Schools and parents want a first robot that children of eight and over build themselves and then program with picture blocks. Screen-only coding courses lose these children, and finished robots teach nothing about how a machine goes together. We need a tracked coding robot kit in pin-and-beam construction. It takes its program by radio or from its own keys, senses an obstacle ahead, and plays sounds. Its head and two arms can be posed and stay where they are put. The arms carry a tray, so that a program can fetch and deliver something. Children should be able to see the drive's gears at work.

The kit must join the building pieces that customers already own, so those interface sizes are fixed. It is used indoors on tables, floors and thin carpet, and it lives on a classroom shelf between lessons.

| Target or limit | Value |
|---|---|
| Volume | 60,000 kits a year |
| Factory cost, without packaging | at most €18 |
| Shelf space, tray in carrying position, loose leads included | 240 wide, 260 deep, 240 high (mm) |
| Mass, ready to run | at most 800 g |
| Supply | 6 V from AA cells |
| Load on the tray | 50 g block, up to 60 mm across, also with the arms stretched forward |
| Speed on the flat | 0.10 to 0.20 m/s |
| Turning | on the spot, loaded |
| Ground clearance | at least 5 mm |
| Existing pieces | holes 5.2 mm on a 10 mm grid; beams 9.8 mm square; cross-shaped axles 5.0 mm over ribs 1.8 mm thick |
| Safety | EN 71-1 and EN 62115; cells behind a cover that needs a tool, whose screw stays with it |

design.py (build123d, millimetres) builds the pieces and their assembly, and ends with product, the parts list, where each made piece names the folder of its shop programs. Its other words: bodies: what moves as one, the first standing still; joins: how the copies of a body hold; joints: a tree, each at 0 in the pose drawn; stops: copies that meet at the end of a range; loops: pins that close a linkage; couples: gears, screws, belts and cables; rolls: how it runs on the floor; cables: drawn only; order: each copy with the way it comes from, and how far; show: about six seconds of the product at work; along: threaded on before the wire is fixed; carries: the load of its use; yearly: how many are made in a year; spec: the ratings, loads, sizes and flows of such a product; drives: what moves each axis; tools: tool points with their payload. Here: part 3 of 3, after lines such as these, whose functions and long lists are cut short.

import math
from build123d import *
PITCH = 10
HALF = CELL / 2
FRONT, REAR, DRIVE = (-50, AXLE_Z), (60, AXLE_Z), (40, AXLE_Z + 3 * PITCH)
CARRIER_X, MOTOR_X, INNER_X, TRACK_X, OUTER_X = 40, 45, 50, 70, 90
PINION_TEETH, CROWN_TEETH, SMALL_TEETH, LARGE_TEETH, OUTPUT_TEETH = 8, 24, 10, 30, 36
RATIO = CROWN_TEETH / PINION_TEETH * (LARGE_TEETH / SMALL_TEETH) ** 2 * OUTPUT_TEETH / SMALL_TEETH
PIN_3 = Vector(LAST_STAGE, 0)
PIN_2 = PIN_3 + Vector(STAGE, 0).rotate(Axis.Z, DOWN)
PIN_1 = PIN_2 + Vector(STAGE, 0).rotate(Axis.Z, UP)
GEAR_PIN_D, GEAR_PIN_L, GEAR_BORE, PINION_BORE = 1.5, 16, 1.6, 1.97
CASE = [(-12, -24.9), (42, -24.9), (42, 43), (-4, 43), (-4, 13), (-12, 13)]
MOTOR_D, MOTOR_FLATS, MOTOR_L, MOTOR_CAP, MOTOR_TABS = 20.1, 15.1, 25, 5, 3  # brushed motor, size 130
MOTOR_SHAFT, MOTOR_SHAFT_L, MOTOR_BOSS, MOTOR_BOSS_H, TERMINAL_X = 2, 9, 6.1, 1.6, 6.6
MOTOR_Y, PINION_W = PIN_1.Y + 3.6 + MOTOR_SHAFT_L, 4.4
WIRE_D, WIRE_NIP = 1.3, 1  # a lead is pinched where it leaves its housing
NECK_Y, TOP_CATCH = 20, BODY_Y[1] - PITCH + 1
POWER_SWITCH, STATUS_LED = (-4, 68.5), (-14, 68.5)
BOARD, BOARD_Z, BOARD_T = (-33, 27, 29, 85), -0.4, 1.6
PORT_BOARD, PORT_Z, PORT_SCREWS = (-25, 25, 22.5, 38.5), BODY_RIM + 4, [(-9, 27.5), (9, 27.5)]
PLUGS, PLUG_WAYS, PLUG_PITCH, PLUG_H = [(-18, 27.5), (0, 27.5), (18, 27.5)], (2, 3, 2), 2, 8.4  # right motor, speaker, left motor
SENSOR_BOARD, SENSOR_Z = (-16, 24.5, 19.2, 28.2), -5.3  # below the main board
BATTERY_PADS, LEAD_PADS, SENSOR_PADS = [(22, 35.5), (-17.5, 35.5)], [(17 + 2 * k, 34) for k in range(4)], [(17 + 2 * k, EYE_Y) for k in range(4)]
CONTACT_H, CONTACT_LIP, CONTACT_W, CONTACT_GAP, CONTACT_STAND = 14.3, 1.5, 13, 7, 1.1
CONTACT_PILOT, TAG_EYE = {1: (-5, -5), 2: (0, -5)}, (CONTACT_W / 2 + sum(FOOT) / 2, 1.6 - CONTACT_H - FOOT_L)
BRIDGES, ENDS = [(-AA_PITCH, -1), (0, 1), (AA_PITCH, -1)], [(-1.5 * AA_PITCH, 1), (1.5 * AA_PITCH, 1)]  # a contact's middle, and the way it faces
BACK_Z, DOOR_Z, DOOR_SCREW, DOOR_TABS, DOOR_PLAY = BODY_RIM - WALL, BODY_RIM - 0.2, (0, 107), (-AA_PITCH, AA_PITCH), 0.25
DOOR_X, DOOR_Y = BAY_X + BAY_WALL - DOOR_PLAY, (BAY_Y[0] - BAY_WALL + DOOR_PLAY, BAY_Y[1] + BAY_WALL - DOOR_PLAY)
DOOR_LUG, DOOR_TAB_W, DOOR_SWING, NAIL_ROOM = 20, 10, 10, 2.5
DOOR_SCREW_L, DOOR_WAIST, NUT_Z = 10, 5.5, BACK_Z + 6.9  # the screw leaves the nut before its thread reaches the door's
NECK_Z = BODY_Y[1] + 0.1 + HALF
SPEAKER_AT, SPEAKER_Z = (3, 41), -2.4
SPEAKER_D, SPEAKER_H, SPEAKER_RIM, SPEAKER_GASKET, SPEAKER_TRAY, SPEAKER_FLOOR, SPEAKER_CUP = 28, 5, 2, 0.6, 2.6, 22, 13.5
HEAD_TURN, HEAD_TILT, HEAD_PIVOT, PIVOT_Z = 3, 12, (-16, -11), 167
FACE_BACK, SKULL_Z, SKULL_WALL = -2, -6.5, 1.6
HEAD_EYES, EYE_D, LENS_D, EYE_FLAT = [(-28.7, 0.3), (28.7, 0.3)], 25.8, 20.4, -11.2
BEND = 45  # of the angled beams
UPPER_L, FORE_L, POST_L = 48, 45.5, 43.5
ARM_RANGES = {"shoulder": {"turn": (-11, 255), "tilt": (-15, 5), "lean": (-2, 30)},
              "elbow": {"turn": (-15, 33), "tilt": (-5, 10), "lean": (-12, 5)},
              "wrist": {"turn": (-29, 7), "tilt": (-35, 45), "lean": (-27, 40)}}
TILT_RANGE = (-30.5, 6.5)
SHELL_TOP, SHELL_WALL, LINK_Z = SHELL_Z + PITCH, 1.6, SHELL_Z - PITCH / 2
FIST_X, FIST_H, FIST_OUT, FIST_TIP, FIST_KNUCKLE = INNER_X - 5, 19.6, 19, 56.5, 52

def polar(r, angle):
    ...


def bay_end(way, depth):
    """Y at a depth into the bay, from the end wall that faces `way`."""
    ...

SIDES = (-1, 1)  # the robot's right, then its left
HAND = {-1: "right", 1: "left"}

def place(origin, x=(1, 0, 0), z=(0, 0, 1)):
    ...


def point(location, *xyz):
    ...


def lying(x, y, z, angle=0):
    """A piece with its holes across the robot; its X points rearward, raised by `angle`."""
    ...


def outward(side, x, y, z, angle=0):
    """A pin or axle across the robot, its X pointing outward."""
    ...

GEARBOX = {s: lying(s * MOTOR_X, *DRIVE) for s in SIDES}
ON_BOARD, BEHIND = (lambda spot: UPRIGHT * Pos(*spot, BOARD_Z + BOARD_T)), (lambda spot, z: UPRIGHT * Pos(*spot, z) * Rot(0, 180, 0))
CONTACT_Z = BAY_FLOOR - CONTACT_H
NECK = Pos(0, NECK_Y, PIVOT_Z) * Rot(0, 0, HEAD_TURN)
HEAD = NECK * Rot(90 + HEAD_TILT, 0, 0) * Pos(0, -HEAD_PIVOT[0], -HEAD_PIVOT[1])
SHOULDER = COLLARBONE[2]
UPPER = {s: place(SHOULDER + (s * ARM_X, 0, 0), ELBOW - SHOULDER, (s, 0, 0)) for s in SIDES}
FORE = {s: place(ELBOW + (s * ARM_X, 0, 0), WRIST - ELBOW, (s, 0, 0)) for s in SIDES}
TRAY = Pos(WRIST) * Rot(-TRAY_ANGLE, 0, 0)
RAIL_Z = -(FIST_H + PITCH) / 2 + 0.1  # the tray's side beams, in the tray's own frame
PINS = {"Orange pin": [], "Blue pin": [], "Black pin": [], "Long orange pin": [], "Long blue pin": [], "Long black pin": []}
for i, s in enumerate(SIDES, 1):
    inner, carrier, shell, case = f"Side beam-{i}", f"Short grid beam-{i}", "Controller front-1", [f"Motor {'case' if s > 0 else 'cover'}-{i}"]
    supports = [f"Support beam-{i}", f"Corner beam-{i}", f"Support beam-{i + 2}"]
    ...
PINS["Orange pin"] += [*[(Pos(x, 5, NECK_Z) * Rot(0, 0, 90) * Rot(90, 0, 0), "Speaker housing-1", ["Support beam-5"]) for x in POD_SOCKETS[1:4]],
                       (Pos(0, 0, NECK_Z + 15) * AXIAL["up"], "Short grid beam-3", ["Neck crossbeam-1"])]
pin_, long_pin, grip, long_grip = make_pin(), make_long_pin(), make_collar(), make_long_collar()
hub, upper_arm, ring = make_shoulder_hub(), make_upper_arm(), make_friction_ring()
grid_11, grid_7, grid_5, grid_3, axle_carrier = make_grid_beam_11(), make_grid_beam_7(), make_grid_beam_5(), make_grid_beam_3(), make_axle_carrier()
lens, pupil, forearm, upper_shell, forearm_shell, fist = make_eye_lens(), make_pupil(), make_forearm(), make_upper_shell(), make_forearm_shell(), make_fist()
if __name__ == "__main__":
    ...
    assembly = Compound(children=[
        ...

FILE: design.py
        *[HEAD * Pos(*spot, FACE_BACK) * pupil for spot in HEAD_EYES],  # Pupil
        *[UPPER[s] * Pos(0, 0, LINK_Z) * upper_arm for s in SIDES],  # Upper arm
        *[UPPER[s] * upper_shell for s in SIDES],  # Upper shell
        *[FORE[s] * Pos(0, 0, LINK_Z) * forearm for s in SIDES],  # Forearm
        *[FORE[s] * forearm_shell for s in SIDES],  # Forearm shell
        *[outward(s, INNER_X + HALF, SHOULDER.Y, SHOULDER.Z, BEND) * hub for s in SIDES],  # Shoulder hub
        *[TRAY * place((s * FIST_X, 0, 0), (0, -1, 0), (s, 0, 0)) * fist for s in SIDES],  # Fist
        *[TRAY * lying(s * INNER_X, -POST_L, RAIL_Z) * grid_7 for s in SIDES],  # Tray rail
        *[TRAY * Pos(0, -POST_L + k * 2 * PITCH, RAIL_Z - PITCH) * grid_11 for k in (-1, 1)],  # Tray crossbeam
        *[TRAY * place((s * CARRIER_X, -POST_L - 3 * PITCH, RAIL_Z), (0, 1, 0)) * grid_3 for s in SIDES],  # Tray bracket
        *[at * pin_ for at, *_ in PINS["Orange pin"]],  # Orange pin
        *[at * pin_ for at, *_ in PINS["Blue pin"]],  # Blue pin
        *[at * pin_ for at, *_ in PINS["Black pin"]],  # Black pin
        *[at * long_pin for at, *_ in PINS["Long orange pin"]],  # Long orange pin
        *[at * long_pin for at, *_ in PINS["Long blue pin"]],  # Long blue pin
        *[at * long_pin for at, *_ in PINS["Long black pin"]],  # Long black pin
    ])


# ---- The product
def copies(name, *numbers):
    return [f"{name}-{n}" for n in numbers]


def pins_in(first, *others):
    """The pins that are pushed into one copy and take any of the others."""
    return [f"{kind}-{n}" for kind, rows in PINS.items() for n, (_, host, guests, *_) in enumerate(rows, 1) if host == first and set(others) & set(guests)]


def put(what, way=None, travel=12, **more):
    return {"put": [what] if isinstance(what, str) else what, **({"from": [round(v, 6) for v in way], "travel": travel} if way is not None else {}), **more}


def group(name, steps, way, travel):
    return [{"group": name, "steps": steps}, put("@" + name, way, travel)]


def facing(location, *way):
    return Vector(*point(location, *way)) - location.position


def kept_still(hand, joint):
    """The tray ties the arms together: while one ball is moved, the rest of its arm is kept still, and the other arm follows in its own plane."""
    return {f"{side} {other}.{way}": 0 for side in HAND.values() for other, ways in ARM_RANGES.items() for way in ways if (other != joint if side == hand else way != "turn")}


X, Y, Z = Vector(1, 0, 0), Vector(0, 1, 0), Vector(0, 0, 1)
TRAY_UP, GAZE = facing(TRAY, 0, 0, 1), facing(HEAD, 0, 0, 1)
POM = "acetal (POM)"
WHITE, BLUE, BLACK, STEEL_BLUE, SLATE = "#ececec plastic", "#1458c0 plastic", "#1c1c1e plastic", "#9db2c0 plastic", "#33454f plastic"
LIME, ORANGE, SMOKE, CLEAR_BLUE = "#9bd318 plastic", "#f0661e plastic", "#2c2b2e clear plastic", "#0b7fd4 translucent plastic"
MOTOR, SPEAKER, TACT, SLIDE = "small brushed DC motor 130, 6 V, 12500 rpm", "small loudspeaker 28 x 5, 8 ohm, 0.5 W", "tactile switch 6 x 6 x 6, through-hole, 1.6 N", "slide switch SPDT, 8.5 x 3.7, 2 mm travel, lever 4"
MOULDED = [  # name, folder, material, finish
    ("Controller front", "controller_front", "ABS", WHITE), ("Controller back", "controller_back", "ABS", WHITE), ("Cell door", "cell_door", "ABS", WHITE),
    ("Motor case", "motor_case", "PC", SMOKE), ("Motor cover", "motor_cover", "PC", SMOKE),
    ("Pinion", "pinion", POM, WHITE), ("Crown gear", "crown_gear", "PA6", WHITE), ("Cluster gear", "cluster_gear", POM, WHITE), ("Output gear", "output_gear", "PA6", WHITE),
    ("Side beam", "beam_13", "ABS", BLUE), ("Crossbeam", "beam_9", "ABS", BLUE), ("Neck crossbeam", "beam_7", "ABS", WHITE), ("Neck beam", "beam_5", "ABS", WHITE),
    ("Support beam", "beam_3", "ABS", WHITE), ("Corner beam", "corner_beam", "ABS", WHITE), ("Angled beam", "angled_beam", "ABS", STEEL_BLUE),
    ("Tray crossbeam", "grid_beam_11", "ABS", BLACK), ("Tray rail", "grid_beam_7", "ABS", BLACK), ("Short grid beam", "grid_beam_5", "ABS", BLACK), ("Tray bracket", "grid_beam_3", "ABS", BLACK),
    ("Axle carrier", "axle_carrier", "ABS", BLACK), ("Track", "track", "TPE", "black rubber"),
    ("Front wheel", "front_wheel", POM, STEEL_BLUE), ("Rear wheel", "rear_wheel", "ABS", STEEL_BLUE), ("Sprocket", "sprocket", POM, BLACK),
    ("Wheel axle", "axle_70", POM, BLACK), ("Axle", "axle_60", POM, BLACK), ("Short axle", "axle_30", POM, BLACK),
    ("Sleeve", "sleeve", "ABS", BLUE),
    ("Orange pin", "pin", POM, ORANGE), ("Blue pin", "pin", POM, BLUE), ("Black pin", "pin", POM, BLACK),
    ("Long orange pin", "long_pin", POM, ORANGE), ("Long blue pin", "long_pin", POM, BLUE), ("Long black pin", "long_pin", POM, BLACK),
    ("Speaker housing", "speaker_housing", "PC", SMOKE), ("Speaker lid", "speaker_lid", "PC", SMOKE),
    ("Neck stem", "neck_stem", "PC", CLEAR_BLUE), ("Head front", "head_front", "PC", CLEAR_BLUE), ("Head back", "head_back", "PC", CLEAR_BLUE),
    ("Face plate", "face_plate", "ABS", WHITE), ("Eye lens", "eye_lens", "PC", "#0fa08c translucent plastic"), ("Pupil", "pupil", "ABS", "#f0ee30 plastic"),
    ("Upper arm", "upper_arm", "ABS", SLATE), ("Forearm", "forearm", "ABS", SLATE),
    ("Fist", "fist", "ABS", SLATE), ("Shoulder hub", "shoulder_hub", "ABS", SLATE), ("Upper shell", "upper_shell", "ABS", BLUE), ("Forearm shell", "forearm_shell", "ABS", BLUE)]
pieces = {name: {"folder": folder, "material": material, "finish": finish} for name, folder, material, finish in MOULDED}
pieces |= {
    "Collar": {"folder": "collar", "material": POM, "finish": LIME, "flexible": True},
    "Long collar": {"folder": "long_collar", "material": POM, "finish": LIME, "flexible": True},
    "Bridge contact": {"folder": "bridge_contact", "material": "spring steel", "finish": "nickel", "flexible": True},
    "End contact": {"folder": "end_contact", "material": "spring steel", "finish": "nickel", "flexible": True},
    "Main board": {"folder": "main_board", "material": "FR4", "finish": "green"},
    "Port board": {"folder": "port_board", "material": "FR4", "finish": "green"},
    "Sensor board": {"folder": "sensor_board", "material": "FR4", "finish": "green"},
    "Motor": {"bought": MOTOR, "material": "steel", "finish": "zinc steel", "grams": 16.6},
    "Motor shaft": {"bought": MOTOR, "material": "steel", "finish": "steel", "grams": 0.27},
    "Capacitor": {"bought": "axial ceramic capacitor 100 nF 50 V", "material": "ceramic", "finish": "#d8a030 plastic", "grams": 0.1},
    "Speaker": {"bought": SPEAKER, "material": "zinc steel", "finish": "zinc steel", "grams": 5.3},
    "Speaker cone": {"bought": SPEAKER, "material": "polyester film", "finish": "black", "grams": 0.16, "flexible": True},
    "Tact switch": {"bought": TACT, "material": "PA6", "finish": "#e4e4e4 plastic", "grams": 0.25},
    "Tact button": {"bought": TACT, "material": POM, "finish": "#3c3c3c plastic", "grams": 0.04},
    "Power switch": {"bought": SLIDE, "material": "zinc steel", "finish": "zinc steel", "grams": 0.3},
    "Power lever": {"bought": SLIDE, "material": POM, "finish": "black plastic", "grams": 0.04},
    "Infrared emitter": {"bought": "infrared LED 5 mm, 940 nm, 20 mA", "material": "epoxy", "finish": "clear", "grams": 0.3},
    "Infrared receiver": {"bought": "infrared phototransistor 5 mm, 940 nm, with daylight filter", "material": "epoxy", "finish": "black plastic", "grams": 0.3},
    "Socket": {"bought": "JST PH header B2B-PH-K, 2 A", "material": "PA6", "finish": "white plastic", "grams": 0.15},
    "Plug": {"bought": "JST PH plug PHR-2 with crimp contacts, 2 A", "material": "PA6", "finish": "white plastic", "grams": 0.15},
    "Speaker socket": {"bought": "JST PH header B3B-PH-K, 2 A", "material": "PA6", "finish": "white plastic", "grams": 0.2},
    "Speaker plug": {"bought": "JST PH plug PHR-3 with crimp contacts, 2 A", "material": "PA6", "finish": "white plastic", "grams": 0.18},
    "Header": {"bought": "board stacker pin header 1x8, 2.54 mm pitch, 10.3 mm body, 3 A", "material": "PBT-GF30", "finish": "black plastic", "grams": 0.9},
    "Header socket": {"bought": "pin socket 1x8, 2.54 mm pitch, 8.5 mm high, 3 A", "material": "PBT-GF30", "finish": "black plastic", "grams": 0.7},
    "Cell": {"bought": "CELL AA", "grams": 23}, "Screw": {"bought": "TAPPING 2.2x9.5"}, "Short screw": {"bought": "TAPPING 2.2x6"},
    "Door screw": {"bought": "captive pan head screw DIN 7964 M3x10, cross recess", "material": "zinc steel", "finish": "zinc steel", "grams": 0.75,
                   "threads": [{"male": True, "d": 3, "pitch": 0.5, "from": [0, 0, -DOOR_WAIST], "to": [0, 0, -DOOR_SCREW_L]}]},
    "Door nut": {"bought": "ISO4032 M3"}, "Gear pin": {"bought": f"ISO2338 {GEAR_PIN_D}x{GEAR_PIN_L}"}, "Friction ring": {"bought": "ORING 4x1.5"}}

TRAY_PARTS = [*copies("Tray rail", 1, 2), *copies("Tray crossbeam", 1, 2), *copies("Tray bracket", 1, 2), "Crossbeam-3"]
CONTACTS = [*copies("Bridge contact", 1, 2, 3), *copies("End contact", 1, 2)]
SOCKETS, LEAD_PLUGS = [*copies("Socket", 1, 2), "Speaker socket-1"], [*copies("Plug", 1, 2), "Speaker plug-1"]
bodies = {"frame": ["Controller front-1"], "neck": ["Neck stem-1", *copies("Friction ring", 1, 2)], "power lever": ["Power lever-1"],
          "head": ["Head front-1", "Head back-1", "Face plate-1", *copies("Eye lens", 1, 2), *copies("Pupil", 1, 2), *copies("Screw", 11, 12)],
          "tray": [*TRAY_PARTS, "Fist-1", "Axle-3", *copies("Long collar", 1, 2), *[p for host in TRAY_PARTS for p in pins_in(host, *TRAY_PARTS)]],
          "left fist": ["Fist-2", "Axle-4", *copies("Long collar", 3, 4)]}
# A pin's beads catch in the copy at each of its ends, and pull out again with about 15 N; a long pin grips the copy in its middle by friction.
# The speaker's gasket is glued with contact cement, the lenses and pupils with clear acrylic
joins = [[f"{kind}-{n}", copy, "press" if middle == [copy] else "snap"] for kind, rows in PINS.items() for n, (_, host, guests, *middle) in enumerate(rows, 1) for copy in (host, *guests)]
joins += [["Speaker-1", "Speaker housing-1", "glue"], ["Power switch-1", "Main board-1", "solder"],
          *[[f"Infrared {name}-1", "Sensor board-1", "solder"] for name in ("emitter", "receiver")],
          *[[copy, "Main board-1", "solder"] for copy in (*copies("Tact switch", *range(1, 7)), "Header socket-1")],
          *[[copy, "Port board-1", "solder"] for copy in (*SOCKETS, "Header-1")], *[[*two, "press"] for two in zip(LEAD_PLUGS, SOCKETS)],
          *[[copy, "Controller back-1", "snap"] for copy in CONTACTS], ["Door nut-1", "Controller back-1", "press"]]
joints = [{"name": "neck turn", "type": "hinge", "on": "frame", "moves": "neck", "at": [0, NECK_Y, NECK_Z + PITCH], "axis": [0, 0, 1], "holds_by": ["Neck stem-1", "Short grid beam-3"]},
          {"name": "head tilt", "type": "hinge", "on": "neck", "moves": "head", "at": [0, NECK_Y, PIVOT_Z], "axis": list(facing(NECK, 1, 0, 0)), "range": list(TILT_RANGE), "holds_by": ["Friction ring-1", "Head back-1"]},
          {"name": "power", "type": "slide", "on": "frame", "moves": "power lever", "at": point(ON_BOARD(POWER_SWITCH), 0, 0, 3.5), "axis": [1, 0, 0], "range": [0, 2]}]
couples, drives, cables, drive_steps, arm_steps = [], [], [], [], []

for i, s in enumerate(SIDES, 1):
    hand, out, box = HAND[s], X * s, GEARBOX[s]
    inner, outer, carrier, upper, forearm = f"Side beam-{i}", f"Side beam-{i + 2}", f"Short grid beam-{i}", f"Upper arm-{i}", f"Forearm-{i}"
    case, cover, crown, second, third = f"Motor case-{i}", f"Motor cover-{i}", f"Crown gear-{i}", f"Cluster gear-{2 * i - 1}", f"Cluster gear-{2 * i}"
    supports, pair, gear_pins = [f"Support beam-{i}", f"Corner beam-{i}", f"Support beam-{i + 2}"], (2 * i - 1, 2 * i), copies("Gear pin", 3 * i - 2, 3 * i - 1, 3 * i)
    on_axle = {f"{hand} sprocket": [f"Axle-{i}", *copies("Sprocket", *pair), f"Collar-{i + 4}", f"Output gear-{i}"],
               f"{hand} front wheel": [f"Wheel axle-{i}", f"Front wheel-{pair[0]}", f"Long collar-{i + 4}", f"Front wheel-{pair[1]}", f"Collar-{i}"],
               f"{hand} rear wheel": [f"Wheel axle-{i + 2}", *copies("Rear wheel", *pair), f"Collar-{i + 2}"]}
    gears = {f"{hand} crown": (crown, PIN_1), f"{hand} second gear": (second, PIN_2), f"{hand} third gear": (third, PIN_3)}
    shoulder_hub = f"Shoulder hub-{i}"
    bodies |= on_axle | {name: [copy] for name, (copy, _) in gears.items()} | {
        f"{hand} rotor": [f"Motor shaft-{i}", f"Pinion-{i}"],
        f"{hand} upper arm": [upper, f"Upper shell-{i}", *pins_in(upper, f"Upper shell-{i}")],
        f"{hand} forearm": [forearm, f"Forearm shell-{i}", *pins_in(forearm, f"Forearm shell-{i}")]}
    # A cross hole is a key that grips by the spring of its walls; a collar is a slit clip.
    joins += [*[[part, parts[0], "clamp" if "ollar" in part else "press"] for parts in on_axle.values() for part in parts[1:]], [f"Pinion-{i}", f"Motor shaft-{i}", "press"],
              [f"Capacitor-{i}", f"Motor-{i}", "solder"], [f"Axle carrier-{i}", "Crossbeam-1", "snap"],
              [f"Short axle-{i}", f"Axle carrier-{i}", "press"], [f"Fist-{i}", f"Axle-{i + 2}", "press"], *[[copy, f"Axle-{i + 2}", "clamp"] for copy in copies("Long collar", *pair)],
              [shoulder_hub, f"Angled beam-{i}", "press"], [f"Eye lens-{i}", "Head front-1", "glue"], [f"Pupil-{i}", f"Eye lens-{i}", "glue"]]
    joints += [*[{"name": name, "type": "hinge", "on": "frame", "moves": name, "at": [s * TRACK_X, *at], "axis": [1, 0, 0]} for name, at in zip(on_axle, (DRIVE, FRONT, REAR))],
               *[{"name": name, "type": "hinge", "on": "frame", "moves": name, "at": point(box, at.X, at.Y, 0), "axis": [1, 0, 0]} for name, (_, at) in gears.items()],
               {"name": f"{hand} rotor", "type": "hinge", "on": "frame", "moves": f"{hand} rotor", "at": point(box, PIN_1.X, MOTOR_Y, 0), "axis": [0, 0, 1]},
               *[{"name": f"{hand} {name}", "type": "ball", "on": on, "moves": moves, "at": at, "axis": [-1, 0, 0], "holds_by": ball_and_jaws, "after": kept_still(hand, name),
                  "range": {way: sorted(end * (1 if way == "turn" else s) for end in ends) for way, ends in ARM_RANGES[name].items()}}
                 for name, on, moves, at, ball_and_jaws in (
                     ("shoulder", "frame", f"{hand} upper arm", point(UPPER[s], 0, 0, LINK_Z), [shoulder_hub, upper]),
                     ("elbow", f"{hand} upper arm", f"{hand} forearm", point(FORE[s], 0, 0, LINK_Z), [upper, forearm]),
                     ("wrist", f"{hand} forearm", "tray" if s < 0 else "left fist", point(FORE[s], FORE_L, 0, LINK_Z), [forearm, f"Fist-{i}"]))]]
    couples += [{"follows": f"{hand} third gear", "drive": f"{hand} sprocket", "ratio": -OUTPUT_TEETH / SMALL_TEETH, "between": [third, f"Output gear-{i}"]},
                {"follows": f"{hand} second gear", "drive": f"{hand} third gear", "ratio": -LARGE_TEETH / SMALL_TEETH, "between": [second, third]},
                {"follows": f"{hand} crown", "drive": f"{hand} second gear", "ratio": -LARGE_TEETH / SMALL_TEETH, "between": [crown, second]},
                {"follows": f"{hand} rotor", "drive": f"{hand} crown", "ratio": CROWN_TEETH / PINION_TEETH, "between": [f"Pinion-{i}", crown]},
                *[{"follows": f"{hand} {end.lower()} wheel", "drive": f"{hand} sprocket", "between": [f"{end} wheel-{pair[1]}", f"Sprocket-{pair[1]}"], "belt": f"Track-{i}"} for end in ("Front", "Rear")]]
    # 0.7 mN m at best efficiency and 3.6 stalled, through four stages that pass 72 %
    drives += [{"joint": f"{hand} sprocket", "by": [f"Motor-{i}", f"Motor shaft-{i}"], "rated": round(0.0007 * RATIO * 0.72, 3), "peak": round(0.0036 * RATIO * 0.72, 2), "speed": round(12500 * 6 / RATIO)}]
    drive_steps += [
        put(pins_in(carrier, case, cover), Z, 22),
        *group(f"{hand} gear motor", [
            put(case), put(gear_pins, X, 25), put(second, X, 20), put(crown, X, 20), put(third, X, 20), put(f"Output gear-{i}", X, 35),
            *group(f"{hand} motor", [put([f"Motor-{i}", f"Motor shaft-{i}"]), put(f"Pinion-{i}", -Z, 6), put(f"Capacitor-{i}", Z, 4)], X, 25),
            put(cover, X, 22), put(copies("Screw", 3 * i + 2, 3 * i + 3, 3 * i + 4), X, 26)], Z, 14),
        put(supports[0], out), put(pins_in(supports[0], supports[1]), out),
        *group(f"{hand} drive axle", [put(f"Axle-{i}"), put(f"Sprocket-{pair[0]}", -out, 35)], out, 26),
        put(supports[1], out, 32), put(supports[2], out), put(f"Sprocket-{pair[1]}", out, 20), put(f"Collar-{i + 4}", out), put(pins_in(supports[2], outer), out),
        put(pins_in(inner, f"Sleeve-{i}"), out), put(f"Sleeve-{i}", out, 35), put(pins_in(f"Sleeve-{i}", outer), out),
        *[step for name, parts in list(on_axle.items())[1:] for step in group(name + "s", [put(parts[0]), *[put(part, out, 55) for part in parts[1:-1]]], out, 55)],
        put(f"Track-{i}", out, 52), put(outer, out, 24), put(copies("Collar", i, i + 2), out, 13)]
    arm_steps += [
        *group(f"{hand} shoulder beams", [put(f"Angled beam-{i}"), put(pins_in(f"Angled beam-{i}", f"Angled beam-{i + 2}"), -out), put(f"Angled beam-{i + 2}", -out)], out, 24),
        put(shoulder_hub, out),
        *[step for name, link_, shell, at in (("upper arm", upper, f"Upper shell-{i}", UPPER[s]), ("forearm", forearm, f"Forearm shell-{i}", FORE[s]))
          for step in group(f"{hand} {name} unit", [put(link_), put(pins_in(link_, shell), out), put(shell, out, 16)], facing(at, 1, 0, 0), 16)],
        put(f"Fist-{i}", facing(TRAY, 0, -1, 0), 12)]

stops = [{"joint": "head tilt", "at": end, "between": [shell, "Neck stem-1"]} for end, shell in zip(TILT_RANGE, ("Head back-1", "Head front-1"))]

order = [
    put("Controller front-1"),
    *group("sensor", [put("Sensor board-1"), put(["Infrared emitter-1", "Infrared receiver-1"], -Y, 5)], Y, 40),
    *group("board", [put("Main board-1"), *[put([f"Tact switch-{n}", f"Tact button-{n}"], -Y, 5) for n in range(1, 7)], put(["Power switch-1", "Power lever-1"], -Y, 5), put("Header socket-1", Y, 5)], Y, 40),
    put(copies("Short screw", *range(1, 7)), Y, 35),
    # The cells' two leads are soldered while the back lies open; closing it plugs the header in.
    *group("back", [put("Controller back-1"), put(CONTACTS, Y, 26), put("Door nut-1", -Y, 16),
                    *group("ports", [put("Port board-1"), put(SOCKETS, Y, 5), put("Header-1", -Y, 5)], -Y, 22), put(copies("Short screw", 9, 10), -Y, 20)], Y, 30),
    put(copies("Screw", 1, 2, 3, 4), Y, 30),
    *[step for i, s in enumerate(SIDES, 1) for step in (
        put(pins_in("Controller front-1", f"Side beam-{i}", f"Angled beam-{i}"), X * s),
        *group(f"{HAND[s]} chassis beam", [put(f"Side beam-{i}"), put(pins_in(f"Side beam-{i}", f"Short grid beam-{i}", f"Axle carrier-{i}"), -X * s),
                                           put([f"Short grid beam-{i}", f"Axle carrier-{i}"], -X * s, 22), put(f"Short axle-{i}", X * s, 22)], X * s, 24))],
    *drive_steps, put(copies("Crossbeam", 1, 2), -Z),
    *group("speaker unit", [put("Speaker housing-1"), put(["Speaker-1", "Speaker cone-1"], Z), put("Speaker lid-1", Z), put(copies("Short screw", 7, 8), Z, 8),
                            put(pins_in("Speaker housing-1", "Support beam-5"), -Y), put("Support beam-5", -Y)], Z, 10),
    put(pins_in("Speaker housing-1", "Controller front-1"), Z, 22),
    put(copies("Neck beam", 1, 2), Z),
    *group("head unit", [put("Head front-1"), put(copies("Eye lens", 1, 2), GAZE, 6), put(copies("Pupil", 1, 2), GAZE, 6), put("Face plate-1", GAZE, 10),
                         *group("stem", [put("Neck stem-1"), *[put(f"Friction ring-{i}", facing(NECK, s, 0, 0), 5) for i, s in enumerate(SIDES, 1)]], -GAZE, 10),
                         put("Head back-1", -GAZE, 14), put(copies("Screw", 11, 12), -GAZE, 22), put("Short grid beam-3", -Z)], Z, 16),
    put([p for beam_ in (*copies("Neck beam", 1, 2), "Short grid beam-3") for p in pins_in(beam_, "Neck crossbeam-1")], Z), put("Neck crossbeam-1", Z),
    *arm_steps,
    *group("tray frame", [put(copies("Tray crossbeam", 1, 2)), put([p for n in (1, 2) for p in pins_in(f"Tray crossbeam-{n}", *TRAY_PARTS)], TRAY_UP), put(copies("Tray rail", 1, 2), TRAY_UP),
                          *[step for i, s in enumerate(SIDES, 1) for step in (put(pins_in(f"Tray rail-{i}", f"Tray bracket-{i}"), X * s, 22), put(f"Tray bracket-{i}", -X * s), put(pins_in(f"Tray bracket-{i}", "Crossbeam-3"), TRAY_UP))],
                          put("Crossbeam-3", TRAY_UP)], facing(TRAY, 0, -1, 0), 60),
    put(copies("Axle", 3, 4), TRAY_UP, 50), put(copies("Long collar", 1, 3), TRAY_UP, 15), put(copies("Long collar", 2, 4), -TRAY_UP, 17),
    put(copies("Cell", 1, 2, 3, 4), Y, 80),
    put("Cell door-1", turn={"at": [0, -BACK_Z, DOOR_Y[0]], "axis": [-1, 0, 0], "angle": DOOR_SWING}, path=[[0, *polar(3, 90 - DOOR_SWING)], [0, 70, 0]]),
    put("Door screw-1", Y, 12), put(LEAD_PLUGS, Y, 10)]


def arms(shoulder, elbow, wrist):
    """Both arms swung alike."""
    return {f"{hand} {joint}.turn": angle for hand in HAND.values() for joint, angle in (("shoulder", shoulder), ("elbow", elbow), ("wrist", wrist))}


def wire(colour, *points):
    """A lead on the frame; a point is a place, or a place and the direction there."""
    return {"d": WIRE_D, "finish": f"{colour} plastic", "through": [["frame", list(p[0]), list(p[1])] if len(p) == 2 else ["frame", list(p)] for p in points]}


def into_plug(n, pole):
    x, z = PLUGS[n][0] + pole * (PLUG_WAYS[n] - 1) * PLUG_PITCH / 2, PLUGS[n][1]
    return [((x, 66, z + 4), (0, -1, -0.3)), ((x, 42, z), -Y), ((x, PLUG_H - PORT_Z, z), -Y)]


# Supply: four AA cells give 6 V and 2.3 A at most, by two leads to the port board and by its header to a 1.5 A resettable fuse; the slide switch
#   works a P-channel switch in the plus lead and so cuts everything, drives included. A second one blocks reversed cells.
# 6 V rail: the TB6612's two bridges (1.2 A each, 3.2 A peak) feed the motors (0.25 A at the rated torque, 0.55 to 0.75 A stalled on the cells), each through
#   a resettable fuse that holds 0.25 A and trips by 0.5 A, the header, a keyed two-way plug and a red and a black lead.
# 3.3 V rail, 0.4 A from a low-dropout regulator, which a diode and 220 uF carry over a motor's start: radio controller, six buttons,
#   the PAM8302 amplifier (speaker, by the three-way plug) and the infrared board (four wires). The motors have no brakes and no encoders.
for colour, pole in (("red", -1), ("black", 1)):
    for n, s in ((0, -1), (2, 1)):
        x, y, top = s * MOTOR_X, DRIVE[0] + PIN_1.X + pole * TERMINAL_X, DRIVE[1] + CASE[2][1]
        cables.append(wire(colour, ((x, y, DRIVE[1] + MOTOR_Y + MOTOR_L + MOTOR_TABS), Z), ((x, y, top + 1), Z), ((s * (50 - 2 * pole), 84, top + 9), (s * 0.3, 1, 0)),
                           ((s * (56 - 4 * pole), 104 - 2 * pole, 86), -Z), ((s * 34, 98, 54 + 2 * pole), (-s, -0.6, -1)), *into_plug(n, pole)))
    x, y = SPEAKER_AT[0] + pole * 0.8, SPEAKER_AT[1] + 8.9
    cables.append(wire(colour, ((x, y, NECK_Z + SPEAKER_Z + SPEAKER_TRAY + 1.1), Z), ((x, y, NECK_Z + HALF + 1), Z), ((-14 + pole, 70, 142), (-1, 1, 0)),
                       ((-40 + 2.5 * pole, 108, 112), -Z), ((-20 + 2 * pole, 112, 66), (0.6, -0.3, -1)), *into_plug(1, pole)))
    x, (pad_x, pad_z) = ENDS[pole < 0][0] + TAG_EYE[0], BATTERY_PADS[pole > 0]
    cables.append(wire(colour, ((x, TAG_EYE[1] - CONTACT_Z, bay_end(1, CONTACT_STAND)), -Z), (((x + pad_x) / 2, 9, pad_z + 2), (pad_x - x, 12, -9)), ((pad_x, -PORT_Z - BOARD_T, pad_z), Y)))
for colour, (x, z), (pad_x, pad_z) in zip(("red", "yellow", "white", "black"), SENSOR_PADS, LEAD_PADS):
    cables.append({**wire(colour, ((x, -SENSOR_Z, z), Y), (((x + pad_x) / 2, 3.4 - SENSOR_Z, (z + pad_z) / 2), (pad_x - x, 0, pad_z - z)), ((pad_x, -BOARD_Z, pad_z), -Y)), "d": 0.9})

product = {
    "name": "Tracked coding robot kit",
    "yearly": 60000,
    "pieces": pieces,
    "bodies": bodies,
    "joins": joins,
    "joints": joints,
    "stops": stops,
    # Arms, tray and torso make a ring, which the left fist's post closes: it stands in both ends of the rail's hole.
    "loops": [{"between": ["left fist", "tray"], "at": point(TRAY, INNER_X, -POST_L, RAIL_Z + z), "axis": list(TRAY_UP)} for z in (-4, 4)],
    "couples": couples,
    "drives": drives,
    "tools": [{"on": "Tray crossbeam-1", "at": point(TRAY, 0, -POST_L, RAIL_Z), "payload_kg": 0.05}],
    # It runs on its two tracks, each driven by its own sprocket, and steers by their difference
    "rolls": {"along": [0, -1, 0], "wheels": [[f"{HAND[s]} {end.lower()} wheel", f"{end} wheel-{2 * i}"] for i, s in enumerate(SIDES, 1) for end in ("Front", "Rear")], "driven_by": "right front wheel"},
    "cables": cables,
    "order": order,
    "show": [{"move": {"power": 2}, "seconds": 0.3},
             {"move": {"right sprocket": 540, "left sprocket": 540, "neck turn": -35}, "seconds": 1.6},
             {"move": {**arms(40, -8, -28), "head tilt": -20, "neck turn": 0}, "seconds": 1.3},
             {"move": {**arms(-8, 28, -26), "head tilt": 5, "neck turn": 30}, "seconds": 1.3},
             {"move": {"right sprocket": 0, "left sprocket": 0, **arms(0, 0, 0), "head tilt": 0, "neck turn": 0}, "seconds": 1.6}],
    "carries": [{"on": ["Tray crossbeam-1", "Tray crossbeam-2"], "newtons": 0.5}],
    "spec": {"grams": 680, "volts": 6},
}
